Subject: a solar carrier that drives itself across a crop

Hello,

We build irrigation machines, and our growers want both a crop and electricity from one field. Please design a wheeled rover that carries solar panels slowly over the crop without a driver. We'd sell about ten a year. It's a middle-priced machine: cost matters, but so does a long life outdoors.

It carries 36 of our stock framed modules (1755 x 1038 x 35 mm, 375 W, 34 V, 11 A) and 150 kg of tools near the middle. It feeds 400 V three-phase into our trailing cable, which ends in an IEC 60309 connector, 32 A, five poles.

It runs in two bare wheel lanes, 1.2 m wide and 13 m between centres. Everything between them must clear a crop 0.4 m high. In work it may take up 7.5 m along its travel and 15 m across, and it must never stand higher than 3 m. We'd like 2.5 t at most, without tools. Use our wheels: 760 mm diameter, 270 mm wide, rated at 1200 kg, eight bolts on 203.2 mm, centre bore 152.4 mm.

It creeps at 10 m an hour and should manage 60 when moved. Mud can drag at a quarter of its weight. At the field's end, one person with hand tools must be able to set it on the next strip, at any angle.

It works in gusts up to 10 m/s. Above that it must make itself safe within 90 seconds, even with the grid down, and then stand 25 m/s unattended. We can tie it down for storms. Standing open, it must bear 400 N/m² of snow. The array's joints should need no grease, and we want an emergency stop in reach at both ends.

Our shop saws, bends, cuts, welds and machines. Outside firms supply castings, forgings, gears, mouldings, extrusions, coatings and electronics.

Regards

The designer's answer:

**66 m² of roof in the wind**

Thirty-six modules make 65.6 m². At 25 m/s the wind pressure is about 0.61 × 25² = 380 Pa, or 25 kN on that area. The machine itself weighs about 28 kN, so a fixed table would need ballast, on soil that should carry less. The array has to fold.

I split it into three sections of twelve modules, each 2096 mm wide. The centre tilts about an axis 1620 mm above the ground. One wing folds up and the other hangs down, so the end view becomes a Z and the wings' weights roughly balance. In work the centre stands at 18°, folded at 61°.

Separate actuators for the wings would have to keep step with the tilt, and one failure would leave a wing standing in the gust. I let the tilt fold the wings through rods from fixed cranks. But 43° of tilt has to give 124° of fold. A crank pin on a 235 mm radius moves 2 × 235 × sin 21.5° = 172 mm, and a plain lever that turns 124° on that travel is only 98 mm long. With the array open, its effective arm is 46 mm.

Snow and its own weight put about 14 kN m on a wing's hinges. The two inner ribs take three quarters of that, about 5 kN m each. The plain lever would load its rod with 109 kN. So I put a rocker and a short coupler between rod and wing. The coupler acts 72 mm from the hinge and carries 70 kN; the rod carries 70 × 175 / 222 = 55 kN. On the left that is compression. A 35 × 6.5 mm tube over 1045 mm between pins would buckle at about 118 kN if perfectly straight, twice the load. A real tube's bow and the thinner M24 screw lower that: still to be worked out.

The rods, couplers and hinge plates are S355. The plates are laser-cut, then reamed in line after welding where they form a fork. Each rod has a screwed eye with 10 mm of setting either way, so that the four linkages of a wing agree. The pins of linkage, hinges and tilt axis are hard-chromed 42CrMo4 in PTFE-lined sleeves, so they need no grease. Folded, each wing lies on stops, which take wind that would fold it further; the linkage holds it the other way.

Two self-locking 24 V screw actuators push the inner centre ribs, 16 kN each. Their arm about the tilt axis falls from 525 mm open to 421 mm folded, so together they give 16.8 to 13.5 kN m. I estimate that each needs at most 13.6 kN at 11 m/s. Folding takes 365 mm of travel at 5 mm/s, or 73 s.

**Thirteen metres between wheels**

Under snow, about 25 kN comes up at each end, 6.5 m from the middle, and goes down on average 2.8 m from it. That is 92 kN m. A 200 × 200 × 6 mm tube would carry it but sag about a quarter of a metre. A triangular lattice 590 mm high between chord centres has roughly eight times the stiffness. Its top chord, 100 × 100 × 3 mm, takes 92 / 0.59 = 156 kN, or 137 MPa in S355.

The spine is mainly sawn tube, welded in a jig and galvanised, so its closed tubes have vents for the zinc. At ten a year nothing here pays for tooling. The modules sit on three ladder frames of purlins and rails, which U-bolts clamp to the ribs.

**Four wheels that creep**

Each end stands on a two-wheel bogie with a 3100 mm wheelbase. A quarter of the weight as drag, tools included, asks 30 kN × 0.25 × 0.38 m / 4, or about 700 N m at each wheel.

A motor at every wheel would double the motors and drivers. I use one 350 W gearmotor in the middle of each bogie, with a shaft to a gearbox at either wheel. The gearbox has a 40:1 worm stage and a 6:1 spur stage. The motor unit gives 17.8 N m, so each wheel gets 17.8 × 240 × 0.47 / 2 = 1000 N m. The worm's lead angle is 4.8°, which locks it, so there is no brake. Top speed is 150 / 240 = 0.625 rpm, or 90 m/h.

Forty housings a year suit sand-cast iron, bored afterwards. The hub runs in taper roller bearings, and the hub flange takes your wheel's eight bolts. At full torque the pinion's flanks bear about 1700 MPa. Case-hardened 16MnCr5 bears about 1500 endlessly; the limit for this pinion's life, under a million turns, must be worked out before release.

**Turning at the field's end**

Steered wheels would need two more drives for a few turns a season. Instead each bogie swivels on a kingpin and is normally held by two drop pins. To turn, one person draws the pins of one bogie. It stands still while the other drives the car round it. Then that bogie is jacked up, turned back by hand and pinned. The near bogie allows 90° and the far one 45°, so both can never stand lengthwise together. Larger angles take several swings.

Fully folded, the right wing would hang in the way of the near tyre, so the turn is made with the centre at 51°. A proximity switch blocks both actuators while the near bogie is swung.

The wheels run 317 mm outside the kingpin. Under snow a bogie's two wheels carry 28 kN, the bogie's own weight included. That puts 28 × 0.317 = 8.9 kN m on the spindle, and the array's offset adds 5.3 kN m at right angles. Together they make 10.4 kN m, which would put 207 MPa on an 80 mm spindle. I estimate that it would see 260 MPa in a headland turn. S355 this thick yields near 295, so the spindle has 90 mm: 260 × (80 / 90)³ = 183 MPa. Its shoulder and keeper groove still need a fatigue sum. The king post under it, 90 × 90 × 8 mm, bears the same 13 kN m in that turn. At worst, across its corners, that makes about 280 MPa, and it yields at 355. Its foot on the portal bar must still be checked.

**Power, cables and stops**

Three strings of twelve give 12 × 34 = 408 V at 11 A each to a 15 kW inverter on the far bogie. Its 400 V cable follows the spine to the cabinet on the near bogie and leaves by your connector. Cables cross each swivel in a slack loop beside the portal, as one slung under the bogie would hang about 0.1 m above the soil. They cross each wing hinge along its axis. Earth wires bridge the wing hinges, the tilt axis and both swivels.

Two 12 V, 40 Ah batteries fold the array without the grid: two actuators at 12.5 A for 73 s use about 0.5 Ah. Stop buttons on both heads and on the cabinet drop two contactors in series, and the controller then alerts the grower by modem. A pull switch tied to the trailing cable stops only the wheel drives, so a taut cable can't keep the array from folding.

**Putting it together**

Spine, bogie frames and ribs are welded and coated first. In the gearbox the output gear lies between the worm wheel and the pinion's front bearing, so the two shafts can't pass each other lengthwise. They are meshed from the side and lowered in together. Shims under outside caps set the bearings with the box closed. The spine is lowered onto the spindles, then come centre section, rods, wings, couplers and rockers, and last the modules and cables.

**Check against the brief**

- 36 modules: met, 13.5 kW.
- 400 V and your connector: met, at most 22 A into a five-pole 32 A inlet.
- Lanes: met, 13.0 m between wheel planes. Below crop height the bogies reach 0.47 m from the lane's middle, of 0.6 m.
- Crop clearance of 0.4 m: met as drawn between the lanes. The lowest point there is the right wing's edge when folded, at 0.46 m. Tyre squash, spine sag and ruts must be worked out against those 60 mm. The bogies reach lower, but stay within their lanes.
- Size in work: met, 6.39 × 13.62 m of 7.5 × 15 m.
- Height: met, 2.49 m open and about 2.71 m folded of 3 m allowed, over the right wing's rockers and rods.
- Mass of 2.5 t: missed. Modules 700 kg, array frames and linkages 850, spine 580, bogies 640 and electrics 115 come to about 2.9 t. I see no cheap cure: could you accept 3 t?
- Your wheels: they fit. Without snow and in still air a wheel carries about 8 kN against 11.8 kN rated. Folded at 25 m/s, the lee wheels may come to about 12 kN, which the tyre maker must agree as a standing load.
- Snow of 400 N/m²: missed at the tyres. A left wheel carries about 16 kN. The spine's top chord holds it, but the stand legs bend the left low chord midway between its nodes, which must be worked out; the tyre maker must agree a standing load, or the array must fold before snow builds up.
- 150 kg of tools: met by calculation. They bolt to two plates under the two middle cross members. Each member bears 0.75 kN × 0.67 m / 4 = 0.126 kN m, or 15 MPa of 355.
- Speed: met, 90 m/h against 60. Creeping at 10 takes a ninth of the motors' speed: to be tested.
- Mud: met by calculation, 1000 N m against 700; to be tested.
- Turning at any angle with one person: met by geometry, but slow, and only up to about 10 m/s.
- Working to 10 m/s: to be tested. It folds at the first gust above 10; I expect the wheels to lift at 15.
- Safe within 90 s without the grid: 73 s by calculation in work, at up to 11 m/s. If the wind rises past about 12 m/s while it folds, the actuators reach their 16 kN, so this is missed. They must give 13.6 × (15 / 11)² = 25.3 kN, to where the wheels lift, with larger drivers, and with lugs, ribs and right low chord checked for that force; to be tested. Missed while the near bogie is swung for a turn, as the switch then blocks the actuators, and after an emergency stop, which cuts their power. Could your growers stay by the machine until the stop is reset? The near bogie's swing must end before its tyre comes under the right wing, which costs more swings in a turn; the switch can then go.
- Standing 25 m/s: to be tested. I estimate tipping at 30. What the locked actuators must hold then is still to be calculated. Eyes on necks and wing ribs take storm straps.
- No grease in the array: met at the tilt axis and the wing hinges. The actuators' four pins run in the actuators' own eyes, without liners: to be tested. The two swivels do need grease.
- Stops at both ends: met, 1.1 m above the ground.
- Cost: not costed.
- Driving itself: not shown. Two satellite antennas give place and heading, and each bogie has its own drive; how closely they keep the lanes must be worked out and tested.
- Long life outdoors: not shown; liner wear and weld fatigue need working out.

Two more weak spots: the strings stay live in daylight, and there is no bumper or scanner. Module cut-offs must open with the main switch, contact strips at the wheels must stop only the drive, and those on the right wing must halt the fold only while they are pressed.

The model that follows doesn't yet have the stronger actuators, the near bogie's shorter swing, the module cut-offs and the contact strips; they all hold up its release.

design.py (build123d, millimetres) builds the pieces and their assembly, and ends with product, the parts list, where each made piece names the folder of its shop programs. Its other words: bodies: what moves as one, the first standing still; joins: how the copies of a body hold; joints: a tree, each at 0 in the pose drawn; stops: copies that meet at the end of a range; loops: pins that close a linkage; couples: gears, screws, belts and cables; rolls: how it runs on the floor; cables: drawn only; order: each copy with the way it comes from, and how far; show: about six seconds of the product at work; along: threaded on before the wire is fixed; carries: the load of its use; yearly: how many are made in a year; spec: the ratings, loads, sizes and flows of such a product; drives: what moves each axis; tools: tool points with their payload; tolerances: datums, sizes and fits that matter, by piece. Part 1 of 5:

FILE: design.py
"""Solar field carrier: 36 modules in three sections that fold into a Z, on a lattice spine and two driven bogies.

X is the travel, Y runs along the spine, Z is up. The car stands in its working pose."""

import math
from collections import namedtuple
from copy import deepcopy

from build123d import *


def sin(degrees):
    return math.sin(math.radians(degrees))


def cos(degrees):
    return math.cos(math.radians(degrees))


def tan(degrees):
    return math.tan(math.radians(degrees))


def slope(rise, run):
    return math.degrees(math.atan2(rise, run))


def polar(radius, degrees):
    return radius * cos(degrees), radius * sin(degrees)


ON_BASE = (Align.CENTER, Align.CENTER, Align.MIN)
UNDER_TOP = (Align.CENTER, Align.CENTER, Align.MAX)
LEAD_IN = 1  # chamfer on pins, shafts and bores
PRESS = 0.06  # a bush's steel sleeve is this much larger than its reamed seat
DRIVE_FIT = 0.04  # keeps a pin from turning in its first cheek; head and circlip hold it in
JOURNAL = 0.015  # a shaft is this much larger than the bearing on it, k6
CUP_PRESS = 0.04  # a fixed bearing cup is this much larger than its seat, P7
RUNNING = 0.1  # a pin is this much smaller than its bush; the pin's chrome and the sleeve's press leave a third of it

# ---------------------------------------------------------------- array
MODULE_L, MODULE_W, MODULE_H = 1755, 1038, 35
MODULE_GAP = 20
MODULE_LIP, MODULE_FLANGE, MODULE_WALL, GLASS_T = 11, 30, 1.5, 4.5
CELL_STRINGS, CELL_W, CELL_RUN, CELL_GAP, CELL_SPLIT = 6, 162, 845, 6, 16
JUNCTION_BOX = (110, 60, 18)
BAYS, BAY = 3, 3650
RIB_Y = [-60 + k * BAY for k in range(BAYS + 1)]
MID_Y = (RIB_Y[0] + RIB_Y[-1]) / 2
SECTION_W = 2 * MODULE_W + MODULE_GAP
HINGE_GAP = 140
HINGE_U = (SECTION_W + HINGE_GAP) / 2
PIVOT_X, PIVOT_Z = -265, 1620
TILT, RIGHT_DROOP = 18, 6
TILT_RANGE = (-2, 43)  # from the working pose to the folded one
SNOW = 400  # N/m2 that the open array bears; with it an inner wing rib takes 4.2 kN m, its rod 55 kN and its coupler 70 kN
RIB_H, CENTRE_RIB_W, WING_RIB_W, RIB_WALL, CENTRE_RIB_WALL = 60, 60, 40, 4, 8
INNER_RIBS, INNER_RIB_H, INNER_RIB_WALL = (1, 2), 80, 6  # these carry three quarters of a wing, and rise between the bays
WING_RIB_START, INNER_RIB_START, WING_RIB_END = 90, 100, 2110
LASH_BASE, LASH_H, LASH_R, LASH_HOLE, LASH_T, LASH_FROM_TIP, LASH_NECK_Y = 90, 35, 32, 30, 12, 100, 150  # eyes for the storm straps
PURLIN_SIZE, PURLIN_U, PURLIN_OVERHANG = 60, 640, 50
RAIL_W, RAIL_OVERHANG, RAIL_PITCH = 30, 30, 880
CLAMP_L, CLAMP_W, CLAMP_LIP, CLAMP_WALL, CLAMP_DEPTH = 50, 19.6, 9, 2.5, 16
CLAMP_U = (SECTION_W + MODULE_GAP) / 2
U_BOLT_D, U_BOLT_PITCH, U_BOLT_L, SADDLE_T = 10, 72, 146, 8
SADDLE_L, SADDLE_W = 110, 104

# ---------------------------------------------------------------- wing hinges and stands
# A hinge is drawn as the left one: x from the middle of the gap toward the pivot, y up from the ribs' centre line.
HINGE_PIN = (0, 110)
ROCKER_PIN = (115, 65)
HORN_PIN = (155, -160)
ELBOW_PIN = (-35, -65)  # rocker to coupler
WING_PIN = (-65, 70)  # coupler to wing
ROCKER_TIE = (70, -70)
PIN_D, PIN_HEAD_D, PIN_HEAD_H, PIN_TAIL, PIN_HOLE = 25, 34, 4, 5, 25
BUSH_D, LINER_D, LINER_L, SHORT_LINER_L = 36, 28, 20, 15  # a steel sleeve with a dry PTFE liner, ISO 3547, at each end
EYE_R, LINK_T, COUPLER_H = 32, 20, 36
EYE_ROOT, EYE_TAIL, EYE_PRONG = 34, 70, 6  # from a rod's pin to the bottom of its eye's notch and to the tips of the prongs
ROD_D, ROD_WALL, ROD_THREAD, ROD_PITCH, ROD_TAP_L = 35, 6.5, 24, 2, 60
ROD_SCREW_L, ROD_SCREW_PLAIN, ROD_NUT_AT, ROD_NUT_H = 110, 38, 86, 12  # each rod is set 10 either way, so that its pin goes in freely
FOLD_STOP_W, FOLD_STOP_T, FOLD_STOP_ARM, FOLD_STOP_EAR = 25, 15, 52, (46, 160)
HINGE_LOBE_R, WING_LOBE_R = 34, 30
CHEEK_T, ROCKER_T, SIDE_PLAY = 8, 10, 0.5
FORK_GAP = CENTRE_RIB_W + 2 * CHEEK_T + 2
TIE_D = 30
CRANK_R, CRANK_LEAN, CRANK_HUB_R, CRANK_EAR = 235, 38, 60, 170  # flat plates with a broad hub take the rods' 55 kN
DOUBLER_L, DOUBLER_H = 200, 52
LEG_SIZE, LEG_DROP, SHOE_SIZE, SHOE_L = 60, 50, 70, 110
ACTUATOR_U, ACTUATOR_SHUT, ACTUATOR_STROKE, ACTUATOR_FORCE, ACTUATOR_PEAK = 520, 780, 400, 16000, 20000
ACTUATOR_PIN_D, ACTUATOR_EYE, ACTUATOR_ROD_D, ACTUATOR_TUBE_D, ACTUATOR_MOTOR_OFF = 16, 32, 35, 60, 75
LUG_H, LUG_BASE, LUG_R, LUG_GAP = 45, 64, 22, 36
CIRCLIPS = {16: (1, 15.2, 1.1, 3.7, 2.2), 25: (1.2, 23.9, 1.3, 4.4, 3), 40: (1.75, 37.5, 1.85, 6, 4.4)}  # DIN 471: thickness, groove, slot, lug, width

# ---------------------------------------------------------------- spine and its heads
CHORD_X, LOW_CHORD_Z, LOW_CHORD_SIZE, TOP_CHORD_Z, TOP_CHORD_SIZE = 375, 830, 80, 1420, 100
TRUSS_FLOOR, TRUSS_CEILING = LOW_CHORD_Z + LOW_CHORD_SIZE / 2, TOP_CHORD_Z - TOP_CHORD_SIZE / 2
PANEL = BAY / 2
NODE_Y = [RIB_Y[0] + (k + 0.5) * PANEL for k in range(2 * BAYS)]
END_FRAME_Y, KINGPIN_Y = -300, -770
CROSS_SIZE, BRACE_W, DIAGONAL_D, NODE_GAP = 60, 40, 38, 60
DIAGONAL_FOOT_X, DIAGONAL_HEAD_X, RAFTER_HEAD_X = 368, 25, 25
VENT_D, VENT_FROM_END = 10, 70  # lets the zinc in and out
TOOL_PLATE, TOOL_PLATE_T, TOOL_HOLES = 150, 8, [(x, y) for x in (-52, 52) for y in (-52, 52)]  # the tools hang here on M12 bolts
LEG_DRAIN_AT = 10  # lets zinc and rain out of a stand's leg
BULKHEAD_T, BULKHEAD_HALF, BULKHEAD_SHOULDER, BULKHEAD_HOLE, BULKHEAD_HOLE_Z = 3, 330, 75, 320, 180
CRADLE_H, CRADLE_TIP, CRADLE_PLAY = 40, 4, 0.5  # a bulkhead's notch round the top chord
NECK_FRONT, NECK_BACK, NECK_PLATE, NECK_PLATE_T = 100, 330, 150, 10
NECK_BOLTS = [(x, y) for x in (-58, 58) for y in (-58, 58)]
SWIVEL_D, SWIVEL_BOTTOM = 125, 1070
SPINDLE_D, SPINDLE_L, SPINDLE_SHOULDER_D, SPINDLE_SHOULDER_H, SPINDLE_SPIGOT_D = 90, 240, 110, 20, 60
SPINDLE_FILLET, BUSH_CHAMFER = 3, 3.5  # the lower bush clears the radius at the spindle's shoulder
SWIVEL_BUSH_L, LOWER_BUSH_D, UPPER_BUSH_D, THRUST_T, UPPER_BUSH_AT = 60, 100, 98, 5, 175
KEEPER_AT, KEEPER_GROOVE_D, KEEPER_GROOVE_W, KEEPER_BORE = 140, 72, 18, 99
DECK_TOP, DECK_L, DECK_W, DECK_H, DECK_T, DECK_LEG_X = 1150, 430, 180, 58, 8, 175
LOCK_X, LOCK_D, LOCK_L, LOCK_HOLE = 120, 30, 830, 31
LOCK_TIP_D, LOCK_TIP_L, LOCK_HANDLE_D, LOCK_HANDLE_Z = 20, 15, 10, 1215  # the handle stands a hand's room above the deck
GUIDE_D, GUIDE_L, GUIDE_GAP = 50, 75, 4
PEG_D, PEG_R, PEG_ANGLE, COLLAR_T = 25, 85, -45, 15
SWIVEL_RANGE = {"near": 90, "far": 45}  # the far bogie can't go lengthwise, so the car stands at any two angles
HEADLAND_TILT = 33  # a bogie swivels only at this tilt: fully folded, the right wing hangs in the way of the near bogie's tyre
PROXIMITY_D, PROXIMITY_PITCH, PROXIMITY_L, PROXIMITY_NUT = 12, 1, 50, (17, 4)  # IEC 60947-5-2 barrel, and its nut's flats and height
PROXIMITY_ANGLE, PROXIMITY_GAP = -25, 2  # the swivel switch faces the near collar's steel while the bogie stands across, and its slot once it is swung

# ---------------------------------------------------------------- bogie: x along the beam, -y outward, the kingpin at the origin
WHEELBASE, TYRE_D, TYRE_W, LUG_DEPTH, TYRE_LUGS = 3100, 760, 270, 26, 18
AXLE_Z = TYRE_D / 2
RIM_SEAT_D, RIM_FLANGE_D, RIM_W, RIM_WELL_D, RIM_T, DISC_T = 388, 427, 229, 330, 4, 8
WHEEL_BOLTS, WHEEL_PCD, WHEEL_BORE = 8, 203.2, 152.4  # the irrigation hub, 8 on 8 inch
BEAM_L, BEAM_W, BEAM_H, BEAM_Z = 3300, 100, 80, 370
BEAM_TOP = BEAM_Z + BEAM_H / 2
BOW_Y, BOW_HALF, BOW_W, BOW_ANGLE, BOW_LINK_X = -410, 530, 60, 30, 360
PORTAL_X, PORTAL_TOP, PORTAL_L = 440, 750, 1000
PORTAL_BAR_WALL = 6  # its side walls carry the king post's foot
KING_POST_SIZE = 90
JACK_PAD, JACK_PAD_T, JACK_PAD_HOLE = 80, 10, 30
COLLAR_Z = SWIVEL_BOTTOM - THRUST_T - SPINDLE_SHOULDER_H - COLLAR_T
STRUT_SIZE, STRUT_TOP_Z, BLOCK_H = 50, 980, 130
SOCKET_D, SOCKET_L, SOCKET_START, SOCKET_SKEW = 139.7, 600, (88, -25), 12
MOUNT_T, MOUNT_W, MOUNT_H = 12, 190, 190
MOUNT_HOLES = [(x, y) for x in (-62, 62) for y in (-70, 55)]
MOTOR_X, MOTOR_HOLES = -70, [(x, y) for x in (-25, 25) for y in (-35, 35)]
UPRIGHT_W, UPRIGHT_DEPTH, UPRIGHT_TOP = 60, 40, 1070

# ---------------------------------------------------------------- wheel gearbox: z outward along the axle from its back face, y up
GEAR_MODULE, PINION_TEETH, GEAR_TEETH, GEAR_SHIFT, BACKLASH = 2.5, 12, 72, 0.4, 0.2
WORM_WHEEL_TEETH, WORM_PITCH_D, WORM_THREAD_L, WORM_WHEEL_W, WORM_Z = 40, 30, 60, 24, 37
WORM_ANGLE = math.degrees(math.asin(GEAR_MODULE / WORM_PITCH_D))
WORM_LEAD = math.pi * GEAR_MODULE / cos(WORM_ANGLE)
PINION_Y = -GEAR_MODULE * (PINION_TEETH + GEAR_TEETH) / 2
WORM_Y = PINION_Y - 65.25
PINION_W, GEAR_Z, GEAR_W, GEAR_HUB_D = 36, 52, 30, 58  # at 1000 N m the pinion's flanks bear 1700 MPa and its roots 500; it makes under a million turns in its life
Taper = namedtuple("Taper", "bore outside width cone cup roller rollers angle lean apex reach")
BEARING_30204 = Taper(20, 47, 15.25, 14, 12, 6.3, 14, 13.134, 11.067, -77.809, 87.262)
BEARING_30208 = Taper(40, 80, 19.75, 18, 16, 9.4, 17, 13.856, 11.992, -131.026, 144.387)
BEARING_30210 = Taper(50, 90, 21.75, 20, 17, 9.4, 20, 15.996, 14.12, -127.99, 143.474)
HUB_SEAL, INPUT_SEAL = (50, 72, 8), (20, 35, 7)
HUB_REAR_CUP_Z, HUB_FRONT_CONE_Z, HUB_END_Z, HUB_GEAR_D = 12, 125, 8, 46.5
HUB_REAR_CONE_Z = HUB_REAR_CUP_Z + BEARING_30208.width
HUB_FRONT_CUP_Z = HUB_FRONT_CONE_Z + BEARING_30210.width
HUB_FACE_Z, HUB_FLANGE_D, HUB_FLANGE_T, HUB_PILOT_H, HUB_BOSS_D, HUB_BOSS_H = 230, 245, 20, 6, 85, 28
HUB_TAPER, HUB_TAPER_Z, HUB_TAPER_L, HUB_THREAD, HUB_PITCH, HUB_THREAD_L = 1 / 10, 180, 53, 30, 2, 47
HUB_WASHER, HUB_NUT_H = (31, 68, 10), 30  # DIN 7349, DIN 985
KEY_W, KEY_H, KEY_L, KEY_Z, KEY_FLOOR, KEY_PLAY = 12, 8, 40, 207, 19.5, 0.3  # DIN 6885 A
HUB_RELIEF_D, PINION_RELIEF_D = 72, 41  # leave a puller room behind the rear cups
WHEEL_MID_Z = 255
WORM_WHEEL_Z = WORM_Z - WORM_WHEEL_W / 2
PINION_Z = WORM_WHEEL_Z + WORM_WHEEL_W
PINION_SEAT_D = 25
GEAR_HEXAGON, WHEEL_HEXAGON, HEXAGON_PLAY = 41, 22, 0.08  # across the flats that drive the output gear and the worm wheel
SHIM_T = 0.5  # the shims lie under caps and are picked from outside, with the box closed, for 0.05 of end play
HOUSING_H, HOUSING_R, HOUSING_WALL, HOUSING_FLOOR, HOUSING_HALF, HOUSING_BOTTOM, DRAFT = 86, 108, 9, 10, 85, -214, 1.5
FLANGE_W, FLANGE_T, SPIGOT_D, SPIGOT_H = 20, 10, 80, 5
COVER_T, NOSE_END_Z, NOSE_D, NOSE_DRAFT = 12, 162, 124, 3
COVER_SCREWS = [polar(HOUSING_R + 10, a) for a in (0, 60, 120, 180)] + [(x, y) for x in (-HOUSING_HALF - 10, HOUSING_HALF + 10) for y in (-115,)] + [(x, HOUSING_BOTTOM - 10) for x in (-60, 60)]
COVER_DOWELS = [polar(HOUSING_R + 10, a) for a in (210, 330)]  # level with each other, so that both bear the wheel's load
DOWEL_SLOT_L, DOWEL_SLOT_W = 10, 8.04  # the cover takes the second dowel in a slot that points at the first
OIL_PLUG_D, OIL_PLUG_PITCH, OIL_PLUG_Z = 16, 1.5, 50
WORM_CONE_X, WORM_SHOULDER_D, WORM_END_X, STUB_D, STUB_L = 52, 23, 170, 18, 40
SUPPORT_RING = (20.1, 28, 2)  # DIN 988; the worm's shoulders must pass the wheel, and are too small for a cone
CAP_FACE_X, CAP_D, CAP_T, CAP_PCD = 80, 74, 10, 60
CAP_SCREWS, GUARD_SCREWS = ([polar(CAP_PCD / 2, first + 90 * k) for k in range(4)] for first in (45, 0))
HUB_CAP_PCD = 106
HUB_CAP_SCREWS = [polar(HUB_CAP_PCD / 2, 60 * k) for k in range(6)]
COUPLING_D, COUPLING_L, COUPLING_GRIP, CROSS_PIN_D, SHAFT_SIZE, PLUNGE = 44, 80, 34, 6, 25, 4
GUARD_D, GUARD_L, GUARD_WALL = 110, 250, 2.5
MOTOR_BOX, MOTOR_STUB, MOTOR_OFF, MOTOR_D, MOTOR_TOP = (72, 130, 105), 90, 40, 100, 400

# ---------------------------------------------------------------- cabinet: x right, y up, z out of its back wall
CABINET_X, CABINET_Z, CABINET_SIZE, SHELL_DEPTH = -550, 780, 600, 235
SHEET_T, SHEET_R, CABINET_LIP, LID_T = 1.5, 2, 22, 3
DOOR_SIZE, DOOR_H, DOOR_GAP, GASKET_T, GASKET_W = 608, 13.5, 12, 16, 12
DOOR_FRONT = SHELL_DEPTH + DOOR_GAP + SHEET_T
DOOR_AXIS, DOOR_HINGE_Y, DOOR_HINGE_L = (DOOR_SIZE / 2 + 6, DOOR_FRONT - DOOR_H - 7), (-200, 200), 30
CABINET_BOLTS = [(x, y) for x in (-260, 260) for y in (-250, 265)]
BUTTON_Y, STOP_X, BUTTON_X, LATCH_X, LATCH_Y, SWITCH_Z = 175, 75, (-75, -25, 15), -250, (175, -150), 170
PANEL_HOLE, SEAL_T, SEAL_GAP = 22.5, 1.2, 1  # flat seals under buttons, latches and glands: free and squeezed
EARTH_STUDS, DOOR_STUD = [(-268, -135), (268, -20)], (190, -30)
RING_T, BARREL_OFF, BARREL_D, BARREL_H, LOCK_WASHER = 1, 11, 7, 16, (6.1, 11.8, 1.6)  # an earth wire's ring terminal and its DIN 127 washer
MAINS_D, TRUNK_D, FEEDER_D, MOTOR_CABLE_D, SIGNAL_D, SENSOR_D = 15, 15, 13, 11, 11, 6  # cables
GLANDS = {"export": (-220, 36), "mains": (-178, 36), "drives": (-136, 36), "signals": (-199, 76), "motor": (-157, 76), "leads": (-241, 76)}
LEAD_HOLES = [polar(4.5, 120 * k) for k in range(3)]  # in one gland: the pull switch and both antennas
BATTERY, BATTERY_X, BATTERY_Z, STRAP_W, STRAP_T, STRAP_FOOT = (197, 170, 165), (-5, 196), 118, 40, 2, 22
PAD_T, PAD_GAP = 6, 4  # foam pads round each battery, free and squeezed
STRAP_HALF = BATTERY[2] / 2 + PAD_GAP
STRAP_REACH = STRAP_HALF + STRAP_T + STRAP_FOOT
FLOOR_VENT, WALL_VENT, SOUNDER_AT, SOUNDER_L = (-200, 150), (0, 240), (-155, 190), 45
BATTERY_STOP_SIZE, BATTERY_STOP_L = 20, 100
PLATE_SIZE, PLATE_Y, PLATE_Z, PLATE_T = (480, 470), 45, 14, 2
PLATE_SCREWS = [(x, PLATE_Y + y) for x in (-222, 222) for y in (-222, 222)]
DIN_RAIL_L, SHORT_RAIL_L, DIN_SCREW_IN = 230, 100, 20
DIN_RAILS = [(-119, 190, DIN_RAIL_L), (119, 190, DIN_RAIL_L), (-119, 10, DIN_RAIL_L), (-125, -135, DIN_RAIL_L), (54, 10, SHORT_RAIL_L)]
BOARD_AT, BOARD_SIZE, BOARD_R, BOARD_T, BOARD_HOLE_IN, STANDOFF_H = (175, 10), (120, 80), 2, 1.6, 5, 10
BOARD_HOLES = [(x * (BOARD_SIZE[0] / 2 - BOARD_HOLE_IN), y * (BOARD_SIZE[1] / 2 - BOARD_HOLE_IN)) for x in (-1, 1) for y in (-1, 1)]
BOARD_PLUGS = {"buttons": (-29, 1), "supply": (-6, 1), "enable": (9, 1), "receiver": (32, 1), "drivers": (-25, -1), "sensors": (20, -1), "sounder": (40, -1)}  # x, and top or bottom edge
JOINT_BOX, JOINT_BOX_PITCH, BOX_GLAND_PITCH, BOX_END_PITCH = (260, 100, 100), 350, 26, 44
BOX_GLANDS = {6: (15, 20), 11: (24, 26), 13: (24, 26), 15: (30, 30)}  # by cable: across flats and height of an M12, M20 or M25 gland
OUTLET_Y, OUTLET_PITCH = -190, 104
CABLE_EYE_Y, PULL_SWITCH_BOX = -315, (80, 42, 42)
ANTENNA_Y, WIND_SENSOR_Y, SENSOR_BOSS_H = 250, 60, 14


# ================================================================ shapes that many pieces share
Hole = namedtuple("Hole", "at along d depth tapped", defaults=(False,))
Length = namedtuple("Length", "section length start end holes", defaults=(0, 0, ()))


def box_section(w, h, wall):
    return {"type": "box", "w": w, "h": h, "wall": wall, "r": min(2 * wall, 10)}


def tube_section(d, wall):
    return {"type": "tube", "d": d, "wall": wall}


def vents(length, depth, inset=VENT_FROM_END, both_walls=False):
    """A vent near each end of a tube that is galvanised; through both walls, it drains whichever side lies up."""
    return tuple(Hole((x, 0, -depth / 2), (0, 0, 1), VENT_D, depth if both_walls else 10) for x in (inset, length - inset))


def foot_drain(depth):
    """A drain in the back wall of an upright tube, just above the weld that shuts its foot."""
    return (Hole((LEG_DRAIN_AT, 0, depth / 2), (0, 0, -1), VENT_D, 10),)


def sawn(cut):
    """A length of stock along X from the origin, w along Y and h along Z, with its mitres and drilled holes."""
    section = cut.section
    spare = 2 * section.get("w", section.get("d", 0))
    with BuildPart() as bar:
        with BuildSketch(Plane.YZ.offset(-spare)):
            if section["type"] == "box":
                RectangleRounded(section["w"], section["h"], section["r"])
                RectangleRounded(section["w"] - 2 * section["wall"], section["h"] - 2 * section["wall"], section["r"] - section["wall"], mode=Mode.SUBTRACT)
            elif section["type"] == "rect":
                Rectangle(section["w"], section["h"])
            elif section["type"] == "angle":
                Rectangle(section["w"], section["wall"], align=Align.MIN)
                Rectangle(section["wall"], section["h"], align=Align.MIN)
            elif section["type"] == "polygon":
                Polygon(*section["outline"], align=None)
            else:
                Circle(section["d"] / 2)
                if "wall" in section:
                    Circle(section["d"] / 2 - section["wall"], mode=Mode.SUBTRACT)
        extrude(amount=cut.length + 2 * spare, dir=(1, 0, 0))
        if spare:
            split(bisect_by=Plane((0, 0, 0), z_dir=(cos(cut.start), -sin(cut.start), 0)), keep=Keep.TOP)
            split(bisect_by=Plane((cut.length, 0, 0), z_dir=(cos(cut.end), -sin(cut.end), 0)), keep=Keep.BOTTOM)
        for hole in cut.holes:
            with Locations(Plane(hole.at, z_dir=hole.along)):
                Cylinder(hole.d / 2, hole.depth, align=ON_BASE, mode=Mode.SUBTRACT)
    return bar.part


def lobed(*lobes):
    """The outline that runs anticlockwise round circles (x, y, r): r = 0 is a corner, a negative r a hollow."""
    touches = []
    for (ax, ay, ar), (bx, by, br) in zip(lobes, lobes[1:] + lobes[:1]):
        out = slope(by - ay, bx - ax) - math.degrees(math.acos((ar - br) / math.hypot(bx - ax, by - ay)))
        touches.append(((ax + ar * cos(out), ay + ar * sin(out)), (bx + br * cos(out), by + br * sin(out))))
    with BuildSketch() as outline:
        with BuildLine():
            for (start, end), (onward, _), (_, _, r) in zip(touches, touches[1:] + touches[:1], lobes[1:] + lobes[:1]):
                flank = Line(start, end)
                if r:
                    TangentArc(end, onward, tangent=flank % 1)
        make_face()
    return outline.sketch


def plate(outline, thickness, holes=()):
    """A flat piece on z = 0 with round holes (x, y, d)."""
    with BuildPart() as piece:
        with BuildSketch():
            add(outline)
            for x, y, d in holes:
                with Locations((x, y)):
                    Circle(d / 2, mode=Mode.SUBTRACT)
        extrude(amount=thickness, dir=(0, 0, 1))
    return piece.part


def oblong(w, h, r):
    return lobed(*[(x * (w / 2 - r), y * (h / 2 - r), r) for x, y in ((-1, -1), (1, -1), (1, 1), (-1, 1))])


def turned(*profile):
    """A piece turned about Z from its half section (diameter, z)."""
    with BuildPart() as piece:
        with BuildSketch(Plane.XZ):
            Polygon(*[(d / 2, z) for d, z in profile], align=None)
        revolve(axis=Axis.Z)
    return piece.part


def sleeve_profile(outside, bore, length, edge=0.5):
    """Half section of a plain sleeve with all four edges broken: the outside, then the bore."""
    return ([(outside - 2 * edge, 0), (outside, edge), (outside, length - edge), (outside - 2 * edge, length)],
            [(bore + 2 * edge, length), (bore, length - edge), (bore, edge), (bore + 2 * edge, 0)])


def sleeve(outside, bore, length):
    outer, inner = sleeve_profile(outside, bore, length)
    return turned(*outer, *inner)


def toothed(teeth, shift=0.0, helix=0.0, first=90.0, addendum=1.0):
    """An involute outline of 20 degrees; a tooth points at the angle "first"."""
    pitch_r = GEAR_MODULE * teeth / cos(helix) / 2
    pressure = math.atan(tan(20) / cos(helix))
    base_r, tip_r, root_r = pitch_r * math.cos(pressure), pitch_r + GEAR_MODULE * (addendum + shift), pitch_r - GEAR_MODULE * (1.25 - shift)
    thick = (GEAR_MODULE * (math.pi / 2 + 2 * shift * tan(20)) - BACKLASH / 2) / cos(helix)

    def half(r):
        roll = math.acos(min(base_r / r, 1))
        return math.degrees(thick / (2 * pitch_r) + math.tan(pressure) - pressure - math.tan(roll) + roll)

    foot_r = max(base_r, root_r)
    radii = [foot_r + (tip_r - foot_r) * f for f in (0, 0.15, 0.4, 0.7, 1)]
    with BuildLine() as tooth:
        for side in (-1, 1):
            flank = [polar(r, first + side * half(r)) for r in radii]
            for points in (flank[:3], flank[2:]) if teeth < 20 else (flank[::2],):
                ThreePointArc(*points)
            if foot_r > root_r:
                Line(polar(root_r, first + side * half(foot_r)), flank[0])
        ThreePointArc(*[polar(tip_r, first + side * half(tip_r)) for side in (-1, 0, 1)])
        ThreePointArc(polar(root_r, first + half(foot_r)), polar(root_r, first + 180 / teeth), polar(root_r, first + 360 / teeth - half(foot_r)))
    return Face(Wire([Rot(0, 0, 360 * k / teeth) * edge for k in range(teeth) for edge in tooth.edges()]))


# ================================================================ standard fasteners
HEXAGONS = {3: (5.5, 2), 5: (8, 3.5), 8: (13, 5.3), 10: (16, 6.4), 12: (18, 7.5), 14: (21, 8.8), 16: (24, 10), 24: (36, 15), 30: (46, 18.7)}  # across flats, head height
CAP_HEADS = {3: (5.5, 2.5), 4: (7, 3), 5: (8.5, 4), 6: (10, 5), 8: (13, 6)}  # head diameter, key


def hexagon_bolt(d, length):
    flats, height = HEXAGONS[d]
    with BuildPart() as bolt:
        with BuildSketch():
            RegularPolygon(flats / 2, 6, major_radius=False)
        extrude(amount=height)
        Cylinder(d / 2, length, align=UNDER_TOP)
        chamfer(bolt.edges().sort_by(Axis.Z)[0], 0.6)
    return bolt.part


def cap_screw(d, length):
    head, key = CAP_HEADS[d]
    with BuildPart() as screw:
        Cylinder(head / 2, d, align=ON_BASE)
        Cylinder(d / 2, length, align=UNDER_TOP)
        with BuildSketch(Plane.XY.offset(d)):
            RegularPolygon(key / 2, 6, major_radius=False)
        extrude(amount=-0.55 * d, mode=Mode.SUBTRACT)
    return screw.part


def hexagon_nut(d, body, locking=0):
    """A lock nut has a collar with its ring, up to the height "locking"."""
    flats = HEXAGONS[d][0]
    with BuildPart() as nut:
        with BuildSketch():
            RegularPolygon(flats / 2, 6, major_radius=False)
        extrude(amount=body)
        if locking:
            Cylinder(flats / 2 - 0.5, locking, align=ON_BASE)
        Cylinder(d / 2, max(body, locking), align=ON_BASE, mode=Mode.SUBTRACT)
    return nut.part


def circlip(d):
    thickness, groove, _, lug, width = CIRCLIPS[d]
    with BuildPart() as clip:
        with BuildSketch():
            with Locations((0, 0.2 * width)):
                Circle(groove / 2 + 0.8 * width)
            Rectangle(3 * lug, groove / 2 + lug, align=(Align.CENTER, Align.MAX))
            Circle(groove / 2 + lug, mode=Mode.INTERSECT)
            Circle(groove / 2, mode=Mode.SUBTRACT)
            Rectangle(lug, groove, align=(Align.CENTER, Align.MAX), mode=Mode.SUBTRACT)
        extrude(amount=thickness)
    return clip.part


def spring_pin(d, length):
    with BuildPart() as pin:
        Cylinder(d / 2, length)
        Cylinder(0.3 * d, length, mode=Mode.SUBTRACT)
    return pin.part


def hexagon(flats):
    """With two of its flats across Y."""
    with BuildSketch() as outline:
        RegularPolygon(flats / 2, 6, major_radius=False)
    return outline.sketch


def ring(bore, outside, height):
    return turned((bore, 0), (outside, 0), (outside, height), (bore, height))


def make_rivet_nut():
    return turned((9, 1.5), (16, 1.5), (16, 0), (10.9, 0), (10.9, -16.5), (8, -16.5), (8, -8.5), (9, -8.5))


def make_dowel():
    return turned((0, 0), (6.4, 0), (8, 0.8), (8, 19.2), (6.4, 20), (0, 20))


def liner(length):
    """A wrapped bush: steel strip lined with bronze and PTFE."""
    return turned((PIN_D + 0.6, 0), (LINER_D - 0.7, 0), (LINER_D, 1), (LINER_D, length - 1), (LINER_D - 0.7, length), (PIN_D + 0.6, length), (PIN_D, length - 0.3), (PIN_D, 0.3))


LONG_U_BOLT_L = U_BOLT_L + INNER_RIB_H - RIB_H


def u_bolt(width, length=U_BOLT_L):
    """Square U-bolt over a rib of that width; the rib's top lies on z = 0."""
    leg, bend = u_bolt_leg(width), U_BOLT_D * 0.9
    with BuildPart() as bolt:
        with BuildLine():
            FilletPolyline((0, -leg, -length), (0, -leg, U_BOLT_D / 2), (0, leg, U_BOLT_D / 2), (0, leg, -length), radius=bend)
        with BuildSketch(Plane((0, -leg, -length))):
            Circle(U_BOLT_D / 2)
        sweep()
    return bolt.part


def u_bolt_leg(width):
    return width / 2 + 1 + U_BOLT_D / 2


# ================================================================ modules and the frames under them
def make_module_frame():
    with BuildPart() as frame:
        Box(MODULE_W, MODULE_L, MODULE_H, align=ON_BASE)
        Box(MODULE_W - 2 * MODULE_FLANGE, MODULE_L - 2 * MODULE_FLANGE, MODULE_H, align=ON_BASE, mode=Mode.SUBTRACT)
        with Locations((0, 0, MODULE_WALL)):
            Box(MODULE_W - 2 * MODULE_LIP, MODULE_L - 2 * MODULE_LIP, MODULE_H, align=ON_BASE, mode=Mode.SUBTRACT)
        with Locations((0, 0, MODULE_H - MODULE_WALL - GLASS_T)):
            Box(*JUNCTION_BOX, align=UNDER_TOP)
    return frame.part


def cell_strings():
    with BuildSketch() as strings:
        with GridLocations(CELL_W + CELL_GAP, CELL_RUN + CELL_SPLIT, CELL_STRINGS, 2):
            Rectangle(CELL_W, CELL_RUN)  # ten half cells in a row
    return strings.sketch


def make_module_glass():
    with BuildPart() as glass:
        with Locations((0, 0, MODULE_H - MODULE_WALL)):
            Box(MODULE_W - 2 * MODULE_LIP, MODULE_L - 2 * MODULE_LIP, GLASS_T, align=UNDER_TOP)
        with BuildSketch(Plane.XY.offset(MODULE_H - MODULE_WALL)):
            add(cell_strings())
        extrude(amount=-GLASS_T / 2, mode=Mode.SUBTRACT)
    return glass.part


def make_module_cells():
    with BuildPart() as cells:
        with BuildSketch(Plane.XY.offset(MODULE_H - MODULE_WALL)):
            add(cell_strings())
        extrude(amount=-GLASS_T / 2)
    return cells.part


def clamp_outline(leg):
    """A channel between two module frames; the end clamp has a leg down to the rail in place of one lip."""
    w, t, floor = CLAMP_W / 2, CLAMP_WALL, -CLAMP_DEPTH
    outer = [(w - 1, floor), (w - 1, -MODULE_H), (w + t - 1, -MODULE_H), (w + t - 1, t)] if leg else [(w, floor), (w, 0), (w + CLAMP_LIP, 0), (w + CLAMP_LIP, t)]
    return [(-w - CLAMP_LIP, t), (-w - CLAMP_LIP, 0), (-w, 0), (-w, floor), *outer, (w - t, t), (w - t, floor + t + 1), (t - w, floor + t + 1), (t - w, t)]


CLAMP_SEAT = -CLAMP_DEPTH + CLAMP_WALL + 1
CLAMP_HOLE = Hole((CLAMP_L / 2, 0, CLAMP_SEAT), (0, 0, -1), 9, 8)
END_CLAMP = Length({"type": "polygon", "outline": clamp_outline(True)}, CLAMP_L, holes=(CLAMP_HOLE,))
MID_CLAMP = Length({"type": "polygon", "outline": clamp_outline(False)}, CLAMP_L, holes=(CLAMP_HOLE,))
RAIL_L = SECTION_W + 2 * RAIL_OVERHANG
RAIL = Length(box_section(RAIL_W, RIB_H, 2), RAIL_L, holes=tuple(Hole((RAIL_L / 2 + u, 0, RIB_H / 2), (0, 0, -1), 11, 10) for u in (-CLAMP_U, 0, CLAMP_U)))
PURLIN = Length(box_section(PURLIN_SIZE, PURLIN_SIZE, 2), BAYS * BAY / 2 + PURLIN_OVERHANG)  # two lengths, butt-welded at mid-span
PIVOT_CLEARANCE = Hole((SECTION_W / 2, CENTRE_RIB_W / 2, 0), (0, -1, 0), BUSH_D + 2, CENTRE_RIB_W)
INCLINOMETER_U, INCLINOMETER_PITCH = -330, 64
INCLINOMETER_HOLES = tuple(Hole((SECTION_W / 2 + INCLINOMETER_U + s * INCLINOMETER_PITCH / 2, 0, -RIB_H / 2), (0, 0, 1), 4, 10, tapped=True) for s in (-1, 1))
CENTRE_RIB = Length(box_section(CENTRE_RIB_W, RIB_H, CENTRE_RIB_WALL), SECTION_W, holes=(PIVOT_CLEARANCE, *INCLINOMETER_HOLES))
END_CENTRE_RIB = Length(box_section(CENTRE_RIB_W, RIB_H, RIB_WALL), SECTION_W, holes=(PIVOT_CLEARANCE,))
WING_RIB = Length(box_section(WING_RIB_W, RIB_H, RIB_WALL), WING_RIB_END - WING_RIB_START)
INNER_WING_RIB = Length(box_section(WING_RIB_W, INNER_RIB_H, INNER_RIB_WALL), WING_RIB_END - INNER_RIB_START)


def make_end_clamp():
    return sawn(END_CLAMP)


def make_mid_clamp():
    return sawn(MID_CLAMP)


def make_rail():
    return sawn(RAIL)


def make_purlin():
    return sawn(PURLIN)


def make_centre_rib():
    return sawn(CENTRE_RIB)


def make_end_centre_rib():
    return sawn(END_CENTRE_RIB)


def make_wing_rib():
    return sawn(WING_RIB)


def make_inner_wing_rib():
    return sawn(INNER_WING_RIB)


def make_lashing_eye():
    """Welded on by its edge y = 0; it takes a 4.75 t shackle."""
    return plate(lobed((-LASH_BASE / 2, 0, 0), (LASH_BASE / 2, 0, 0), (0, LASH_H, LASH_R)), LASH_T, [(0, LASH_H, LASH_HOLE)])


def saddle(rib_width):
    holes = [(x * U_BOLT_PITCH / 2, y * u_bolt_leg(rib_width), U_BOLT_D + 1) for x in (-1, 1) for y in (-1, 1)]
    return plate(oblong(SADDLE_L, SADDLE_W - CENTRE_RIB_W + rib_width, 15), SADDLE_T, holes)


def make_centre_saddle():
    return saddle(CENTRE_RIB_W)


def make_wing_saddle():
    return saddle(WING_RIB_W)


# ================================================================ wing hinges
def swung(point, about, degrees):
    x, y = point[0] - about[0], point[1] - about[1]
    return about[0] + x * cos(degrees) - y * sin(degrees), about[1] + x * sin(degrees) + y * cos(degrees)


def rocker_swing(fold):
    """How far the rocker has turned clockwise when the wing is folded so far."""
    pin = swung(WING_PIN, HINGE_PIN, -fold)
    span, arm = math.dist(pin, ROCKER_PIN), math.dist(ELBOW_PIN, ROCKER_PIN)
    opening = math.degrees(math.acos((span**2 + arm**2 - COUPLER_L**2) / (2 * span * arm)))
    bearing = lambda p: slope(p[1] - ROCKER_PIN[1], p[0] - ROCKER_PIN[0]) % 360
    return bearing(ELBOW_PIN) - bearing(pin) - opening


def crank_pin(tilt):
    """Where the fixed crank holds its rod when the centre has tilted so far from the working pose."""
    return swung((HINGE_U, -CRANK_R), (HINGE_U, 0), CRANK_LEAN - TILT - tilt)


def rod_length(fold, tilt=0):
    return math.dist(swung(HORN_PIN, ROCKER_PIN, -rocker_swing(fold)), crank_pin(tilt))


def full_fold(fold):
    """How far a wing that works at "fold" is folded at the end of the tilt."""
    low, high = 90, 140
    while high - low > 0.001:
        middle = (low + high) / 2
        low, high = (middle, high) if rod_length(middle, TILT_RANGE[1]) < rod_length(fold) else (low, middle)
    return high


COUPLER_L = round(math.dist(ELBOW_PIN, WING_PIN), 6)
CRANK_PIN = crank_pin(0)
LEG_LEAN = slope(CHORD_X + PIVOT_X, PIVOT_Z - TRUSS_FLOOR)
CHEEK_FOOT = RIB_H / 2 - 2 * RIB_WALL  # the cheeks lie on the flat of the rib


def make_centre_cheek():
    outline = lobed((HINGE_GAP / 2 + 15, -CHEEK_FOOT + 10, 10), (190, -CHEEK_FOOT + 10, 10), (190, 20, 10), (*ROCKER_PIN, 35), (105, 150, -35), (*FOLD_STOP_EAR, 19), (*HINGE_PIN, 32))
    return plate(outline, CHEEK_T, [(*HINGE_PIN, PIN_HOLE), (*ROCKER_PIN, BUSH_D)])


def make_wing_cheek():
    outline = lobed((-220, -CHEEK_FOOT + 10, 10), (-WING_RIB_START + 5, -CHEEK_FOOT + 10, 10), (*HINGE_PIN, HINGE_LOBE_R), (*WING_PIN, WING_LOBE_R), (-165, 100, -60), (-220, 12, 10))
    return plate(outline, CHEEK_T, [(*HINGE_PIN, BUSH_D), (*WING_PIN, PIN_HOLE)])


CHEEK_BACK = slope(WING_PIN[1] - HINGE_PIN[1], WING_PIN[0] - HINGE_PIN[0]) - math.degrees(math.acos((HINGE_LOBE_R - WING_LOBE_R) / math.dist(HINGE_PIN, WING_PIN)))
FOLD_STOP = Length({"type": "rect", "w": FOLD_STOP_W, "h": FOLD_STOP_T}, CENTRE_RIB_W)


def make_fold_stop():
    return sawn(FOLD_STOP)


def make_rocker_plate():
    outline = lobed((*ELBOW_PIN, 30), (30, -205, -90), (*HORN_PIN, 27), (190, -45, -50), (*ROCKER_PIN, 28), (-2, 28, -40))
    return plate(outline, ROCKER_T, [(*pin, PIN_HOLE) for pin in (ROCKER_PIN, HORN_PIN, ELBOW_PIN)] + [(*ROCKER_TIE, TIE_D - 9.6)])


ROCKER_TIE_PROFILE = [(TIE_D - 12, 0), (TIE_D - 10, 1), (TIE_D - 10, ROCKER_T - 2), (TIE_D, ROCKER_T - 2), (TIE_D, ROCKER_T - 2 + FORK_GAP),
                      (TIE_D - 10, ROCKER_T - 2 + FORK_GAP), (TIE_D - 10, 2 * ROCKER_T - 5 + FORK_GAP), (TIE_D - 12, 2 * ROCKER_T - 4 + FORK_GAP)]


def make_rocker_tie():
    return turned((0, 0), *ROCKER_TIE_PROFILE, (0, ROCKER_TIE_PROFILE[-1][1]))


def make_coupler():
    with BuildPart() as bar:
        with BuildSketch() as outline:
            with Locations((0, 0), (COUPLER_L, 0)):
                Circle(EYE_R)
            Rectangle(COUPLER_L, COUPLER_H, align=(Align.MIN, Align.CENTER))
            fillet(outline.vertices().filter_by(lambda corner: abs(abs(corner.Y) - COUPLER_H / 2) < 0.01), 25)
            with Locations((0, 0), (COUPLER_L, 0)):
                Circle(BUSH_D / 2, mode=Mode.SUBTRACT)
        extrude(amount=LINK_T)
    return bar.part


def rod_tube(fold):
    """From the eye at the horn to the lock nut; that end is tapped for the screw of the eye at the crank."""
    length = round(rod_length(fold) - EYE_ROOT - ROD_NUT_AT - ROD_NUT_H)
    return Length(tube_section(ROD_D, ROD_WALL), length, holes=(Hole((length, 0, 0), (-1, 0, 0), ROD_THREAD, ROD_TAP_L, tapped=True),))


LOWER_ROD, UPPER_ROD = rod_tube(0), rod_tube(RIGHT_DROOP)


def make_lower_rod():
    return sawn(LOWER_ROD)


def make_upper_rod():
    return sawn(UPPER_ROD)


def rod_eye(shank):
    """A round shank of that diameter is welded between its prongs, toward +x."""
    notch = shank + 0.4
    with BuildPart() as eye:
        with BuildSketch():
            add(lobed((0, 0, EYE_R), (EYE_TAIL, -notch / 2 - EYE_PRONG, 0), (EYE_TAIL, notch / 2 + EYE_PRONG, 0)))
            Circle(BUSH_D / 2, mode=Mode.SUBTRACT)
            with Locations((EYE_ROOT, 0)):
                Rectangle(EYE_TAIL, notch, align=(Align.MIN, Align.CENTER), mode=Mode.SUBTRACT)
        extrude(amount=LINK_T, dir=(0, 0, 1))
    return eye.part


def make_rod_eye():
    return rod_eye(ROD_D)


def make_adjusting_eye():
    return rod_eye(ROD_THREAD)


ROD_SCREW_PROFILE = [(ROD_THREAD, 0), (ROD_THREAD, ROD_SCREW_L - 1.5), (ROD_THREAD - 3, ROD_SCREW_L)]


def make_rod_screw():
    return turned((0, 0), *ROD_SCREW_PROFILE, (0, ROD_SCREW_L))


def make_crank_plate():
    low, chord = polar(CRANK_R, CRANK_LEAN - 90), (-TOP_CHORD_SIZE / 2 - PIVOT_X, TOP_CHORD_Z - PIVOT_Z)
    ear = lambda across: swung((across, -CRANK_EAR), (0, 0), -LEG_LEAN)
    outline = lobed((-low[0], -low[1], 30), (-320, -105, -250), (*ear(-28), 12), (*ear(28), 12), (45, -108, -12), (low[0] - 10, low[1] - 10, 35),
                    (chord[0], chord[1] - 42, 0), (chord[0], chord[1] + 42, 0), (low[0] + 45, low[1] + 68, -40), (0, 0, CRANK_HUB_R))
    return plate(outline, ROCKER_T, [(0, 0, PIN_HOLE), (*low, PIN_HOLE), (-low[0], -low[1], PIN_HOLE)])


def make_pivot_doubler():
    return plate(oblong(DOUBLER_L, DOUBLER_H, 12), CHEEK_T, [(0, 0, BUSH_D)])


def make_actuator_lug():
    outline = lobed((-LUG_BASE / 2, -LUG_H, 0), (LUG_BASE / 2, -LUG_H, 0), (0, 0, LUG_R))
    return plate(outline, CHEEK_T, [(0, 0, ACTUATOR_PIN_D)])


FORK_GRIP, HINGE_GRIP, WING_GRIP, LUG_GRIP = FORK_GAP + 2 * ROCKER_T, CENTRE_RIB_W + 2 * CHEEK_T, WING_RIB_W + 2 * CHEEK_T, LUG_GAP + 2 * CHEEK_T
FORK_BUSH_L, HINGE_BUSH_L, COUPLER_BUSH_L = (gap - 2 * SIDE_PLAY for gap in (FORK_GAP, CENTRE_RIB_W, WING_RIB_W))


def pin_profile(d, grip):
    """A headed pin: the head lies under z = 0, the first cheek holds it tight, and the circlip's groove begins beyond the grip."""
    _, groove, slot, _, _ = CIRCLIPS[d]
    head, shank, start, end = d + PIN_HEAD_D - PIN_D, d - RUNNING, grip + SIDE_PLAY, grip + SIDE_PLAY + PIN_TAIL
    return [(head - 1, -PIN_HEAD_H), (head, 0.5 - PIN_HEAD_H), (head, 0), (d + DRIVE_FIT, 0), (d + DRIVE_FIT, CHEEK_T - 1), (shank, CHEEK_T),
            (shank, start), (groove, start), (groove, start + slot), (shank, start + slot), (shank, end - LEAD_IN), (shank - 2 * LEAD_IN, end)]


def headed_pin(d, grip):
    profile = pin_profile(d, grip)
    return turned((0, profile[0][1]), *profile, (0, profile[-1][1]))


def make_fork_pin():
    return headed_pin(PIN_D, FORK_GRIP)


def make_hinge_pin():
    return headed_pin(PIN_D, HINGE_GRIP)


def make_wing_pin():
    return headed_pin(PIN_D, WING_GRIP)


def make_actuator_pin():
    return headed_pin(ACTUATOR_PIN_D, LUG_GRIP)


def make_fork_bush():
    return sleeve(BUSH_D + PRESS, LINER_D, FORK_BUSH_L)


def make_hinge_bush():
    return sleeve(BUSH_D + PRESS, LINER_D, HINGE_BUSH_L)


def make_coupler_bush():
    return sleeve(BUSH_D + PRESS, LINER_D, COUPLER_BUSH_L)


ACTUATOR_GEAR_Z = (36, 116)


def make_actuator_case():
    """The rear pin is the origin, along y; the rod points to +z and the motor lies at +x."""
    low, high = ACTUATOR_GEAR_Z
    with BuildPart() as case:
        with BuildSketch(Plane.XY.offset(low)):
            with Locations((ACTUATOR_MOTOR_OFF / 2, 0)):
                SlotCenterToCenter(ACTUATOR_MOTOR_OFF, 84)
        extrude(amount=high - low)
        fillet(case.edges().group_by(Axis.Z)[0] + case.edges().group_by(Axis.Z)[-1], 4)
        Box(36, ACTUATOR_EYE, low, align=ON_BASE)
        Cylinder(18, ACTUATOR_EYE, rotation=(90, 0, 0))
        Cylinder(ACTUATOR_PIN_D / 2 + 0.1, ACTUATOR_EYE, rotation=(90, 0, 0), mode=Mode.SUBTRACT)
        with Locations((ACTUATOR_MOTOR_OFF, 0, high)):
            Cylinder(38, 170, align=ON_BASE)  # motor
        with Locations((0, 0, high)):
            Cylinder(ACTUATOR_TUBE_D / 2, ACTUATOR_SHUT - 60 - high, align=ON_BASE)
            Cylinder(ACTUATOR_ROD_D / 2 + 0.15, ACTUATOR_SHUT, align=ON_BASE, mode=Mode.SUBTRACT)
        with Locations((ACTUATOR_MOTOR_OFF + 15, 0, low)):
            Cylinder(9, 14, align=UNDER_TOP)  # keyed socket for power and Hall signals
    return case.part


def make_actuator_rod():
    with BuildPart() as rod:
        with Locations((0, 0, ACTUATOR_SHUT + 18)):
            Cylinder(ACTUATOR_ROD_D / 2, ACTUATOR_SHUT + 16 - ACTUATOR_GEAR_Z[1], align=UNDER_TOP)
        chamfer(rod.edges().sort_by(Axis.Z)[-1], 3)
        with Locations((0, 0, ACTUATOR_SHUT)):
            Cylinder(ACTUATOR_PIN_D / 2 + 0.1, 2 * ACTUATOR_ROD_D, rotation=(90, 0, 0), mode=Mode.SUBTRACT)
    return rod.part


# ================================================================ spine, stands and heads
HALF_SPAN = MID_Y - KINGPIN_Y

TRUSS_H, TRUSS_INSIDE = TRUSS_CEILING - TRUSS_FLOOR, 2 * CHORD_X - LOW_CHORD_SIZE
DIAGONAL_RUN = math.hypot(DIAGONAL_FOOT_X - DIAGONAL_HEAD_X, PANEL / 2 - 2 * NODE_GAP)
BRACE_X, END_BRACE_X = TRUSS_INSIDE / 2 - 30, TRUSS_INSIDE / 2 - 40


def raker(section, rise, run, inset=VENT_FROM_END, both_walls=False):
    """A galvanised tube between two parallel faces "rise" apart, whose ends lie "run" beside each other."""
    length, mitre = math.hypot(rise, run), slope(run, rise)
    return Length(section, length, mitre, mitre, vents(length, section.get("h", section.get("d")), inset, both_walls))


LOW_CHORD = Length(box_section(LOW_CHORD_SIZE, LOW_CHORD_SIZE, 3), 4144)  # three lengths, butt-welded
TOP_CHORD_L = HALF_SPAN - NECK_BACK - 2 * NECK_PLATE_T
TOP_CHORD = Length(box_section(TOP_CHORD_SIZE, TOP_CHORD_SIZE, 3), TOP_CHORD_L)
CROSS_MEMBER = raker(box_section(CROSS_SIZE, CROSS_SIZE, 2), TRUSS_INSIDE, 0)
DIAGONAL = raker(tube_section(DIAGONAL_D, 2), TRUSS_H, DIAGONAL_RUN)
RAFTER = raker(box_section(40, 80, 3), TRUSS_H, CHORD_X - RAFTER_HEAD_X)
BRACE = raker(box_section(BRACE_W, CROSS_SIZE, 1.5), PANEL - CROSS_SIZE, 2 * BRACE_X, both_walls=True)  # its top and bottom walls run into the cross member's
END_BRACE = raker(box_section(CROSS_SIZE, CROSS_SIZE, 2), NODE_Y[0] - END_FRAME_Y - CROSS_SIZE, 2 * END_BRACE_X, both_walls=True)
HEAD_LEG = raker(box_section(60, 60, 4), DECK_TOP - DECK_T - TRUSS_FLOOR, CHORD_X - DECK_LEG_X)
NECK = Length(box_section(TOP_CHORD_SIZE, TOP_CHORD_SIZE, 5), NECK_FRONT + NECK_BACK)
LEG_L = math.hypot(CHORD_X + PIVOT_X, PIVOT_Z - TRUSS_FLOOR) - LEG_DROP
STAND_LEG = Length(box_section(LEG_SIZE, LEG_SIZE, 3), LEG_L, LEG_LEAN, 0, foot_drain(LEG_SIZE))
LEG_SHOE = Length(box_section(SHOE_SIZE, SHOE_SIZE, 4), SHOE_L, LEG_LEAN, 0, foot_drain(SHOE_SIZE))  # slides over the leg with 1 mm all round
STOP_PEG = Length({"type": "round", "d": PEG_D}, SWIVEL_BOTTOM + COLLAR_T - COLLAR_Z)
LOCK_GUIDE = Length(tube_section(GUIDE_D, (GUIDE_D - LOCK_HOLE) / 2), GUIDE_L)  # backs the pin to just above the collar: a skidding bogie puts 54 kN on it
LOCK_PIN_PROFILE = [(LOCK_TIP_D, 0), (LOCK_D, LOCK_TIP_L), (LOCK_D, LOCK_L - LEAD_IN), (LOCK_D - 2 * LEAD_IN, LOCK_L)]
LOCK_HANDLE_HOLE = Hole((0, -LOCK_D / 2, LOCK_HANDLE_Z - BEAM_TOP), (0, 1, 0), LOCK_HANDLE_D, LOCK_D)


def make_low_chord():
    return sawn(LOW_CHORD)


def make_top_chord():
    return sawn(TOP_CHORD)


def make_cross_member():
    return sawn(CROSS_MEMBER)


def make_diagonal():
    return sawn(DIAGONAL)


def make_rafter():
    return sawn(RAFTER)


def make_brace():
    return sawn(BRACE)


def make_end_brace():
    return sawn(END_BRACE)


def make_head_leg():
    return sawn(HEAD_LEG)


def make_neck():
    return sawn(NECK)


def make_stand_leg():
    return sawn(STAND_LEG)


def make_leg_shoe():
    return sawn(LEG_SHOE)


def make_stop_peg():
    return sawn(STOP_PEG)


def make_lock_guide():
    return sawn(LOCK_GUIDE)


def make_lock_pin():
    """It stands on its tapered tip, on the bogie's beam."""
    with BuildPart() as bar:
        add(turned((0, 0), *LOCK_PIN_PROFILE, (0, LOCK_L)))
        with Locations(Plane(LOCK_HANDLE_HOLE.at, z_dir=LOCK_HANDLE_HOLE.along)):
            Cylinder(LOCK_HANDLE_D / 2, LOCK_D, align=ON_BASE, mode=Mode.SUBTRACT)
    return bar.part


def make_neck_plate():
    return plate(oblong(NECK_PLATE, NECK_PLATE, 12), NECK_PLATE_T, [(0, 0, 70)] + [(x, y, 13.5) for x, y in NECK_BOLTS])


def make_tool_plate():
    """Welded under a middle cross member; its holes lie clear of the member, so that nuts fit above."""
    return plate(oblong(TOOL_PLATE, TOOL_PLATE, 12), TOOL_PLATE_T, [(x, y, 13.5) for x, y in TOOL_HOLES])


BULKHEAD_Z = LOW_CHORD_Z + CROSS_SIZE / 2


def make_bulkhead():
    """A web with a round window that stands on a cross member and cradles the top chord."""
    side, seat = (TOP_CHORD_SIZE + CRADLE_PLAY) / 2, TRUSS_CEILING - BULKHEAD_Z
    half = [(BULKHEAD_HALF, 0, 0), (BULKHEAD_HALF, BULKHEAD_SHOULDER, 0), (side + CRADLE_TIP, seat + CRADLE_H, 0), (side, seat + CRADLE_H, 0), (side, seat, 0)]
    return plate(lobed(*half, *[(-x, y, r) for x, y, r in reversed(half)]), BULKHEAD_T, [(0, BULKHEAD_HOLE_Z, BULKHEAD_HOLE)])


DECK_BEND_R = 12
DECK_HOLES = [(0, 0, SWIVEL_D + 0.4), (-LOCK_X, 0, LOCK_HOLE), (LOCK_X, 0, LOCK_HOLE)]
PEG_AT, PROXIMITY_AT = polar(PEG_R, PEG_ANGLE), polar(PEG_R, PROXIMITY_ANGLE)
STATION_X, STATION_Z, STATION_PITCH = -125, -38, 56
DECK_SCREWS = [Hole((x + s * pitch / 2, side * DECK_W / 2, STATION_Z), (0, -side, 0), 4, DECK_T, tapped=True)
               for side, x, pitch in ((-1, STATION_X, STATION_PITCH), (1, 0, JOINT_BOX_PITCH)) for s in (-1, 1)]


def make_head_deck():
    """A channel, flanges down; its top lies on z = 0."""
    with BuildPart() as deck:
        with BuildSketch(Plane.YZ) as section:
            Rectangle(DECK_W, DECK_H, align=(Align.CENTER, Align.MAX))
            fillet(section.vertices().group_by(Axis.Y)[-1], DECK_BEND_R + DECK_T)
            with Locations((0, -DECK_T - DECK_H)):
                RectangleRounded(DECK_W - 2 * DECK_T, 2 * DECK_H, DECK_BEND_R, mode=Mode.SUBTRACT)
        extrude(amount=DECK_L / 2, both=True)
        for x, y, d in DECK_HOLES:
            with Locations((x, y, 0)):
                Cylinder(d / 2, DECK_T, align=UNDER_TOP, mode=Mode.SUBTRACT)
        with Locations(*[Plane(hole.at, z_dir=hole.along) for hole in DECK_SCREWS]):
            Cylinder(2, DECK_T, align=ON_BASE, mode=Mode.SUBTRACT)  # M4 for the stop button's box and the joint box
    return deck.part


def make_lock_plate():
    """Carries the locking pins' guides, the stop peg and, on the near head, the swivel switch; it is welded on with the pins in place."""
    outline = lobed((LOCK_X, 0, 40), (0, 0, 75), (-LOCK_X, 0, 40), (0, 0, 75), (*PEG_AT, 28))
    return plate(outline, COLLAR_T, [DECK_HOLES[0], (-LOCK_X, 0, GUIDE_D + 0.4), (LOCK_X, 0, GUIDE_D + 0.4), (*PEG_AT, PEG_D + 0.4), (*PROXIMITY_AT, PROXIMITY_D)])


SWIVEL_L = TRUSS_CEILING - SWIVEL_BOTTOM
SWIVEL_BORE = [(LOWER_BUSH_D + 2, 0), (LOWER_BUSH_D, 1), (LOWER_BUSH_D, SWIVEL_BUSH_L + 4), (KEEPER_BORE, SWIVEL_BUSH_L + 5),
               (KEEPER_BORE, UPPER_BUSH_AT - 2), (UPPER_BUSH_D, UPPER_BUSH_AT), (UPPER_BUSH_D, UPPER_BUSH_AT + SWIVEL_BUSH_L),
               (SPINDLE_D + 2, UPPER_BUSH_AT + SWIVEL_BUSH_L), (SPINDLE_D + 2, UPPER_BUSH_AT + SWIVEL_BUSH_L + 3), (SPINDLE_D, UPPER_BUSH_AT + SWIVEL_BUSH_L + 4), (SPINDLE_D, SWIVEL_L)]
KEEPER_SEAT, SWIVEL_PRESS = SWIVEL_D / 2, 0.09


def make_swivel_housing():
    with BuildPart() as housing:
        add(turned(*SWIVEL_BORE, (SWIVEL_D, SWIVEL_L), (SWIVEL_D, 0)))
        with Locations(Plane((0, 0, KEEPER_AT), z_dir=(1, 0, 0))):
            Cylinder(8, SWIVEL_D, align=ON_BASE, mode=Mode.SUBTRACT)  # M16 keeper bolt; the bushes are greased through its hole
    return housing.part
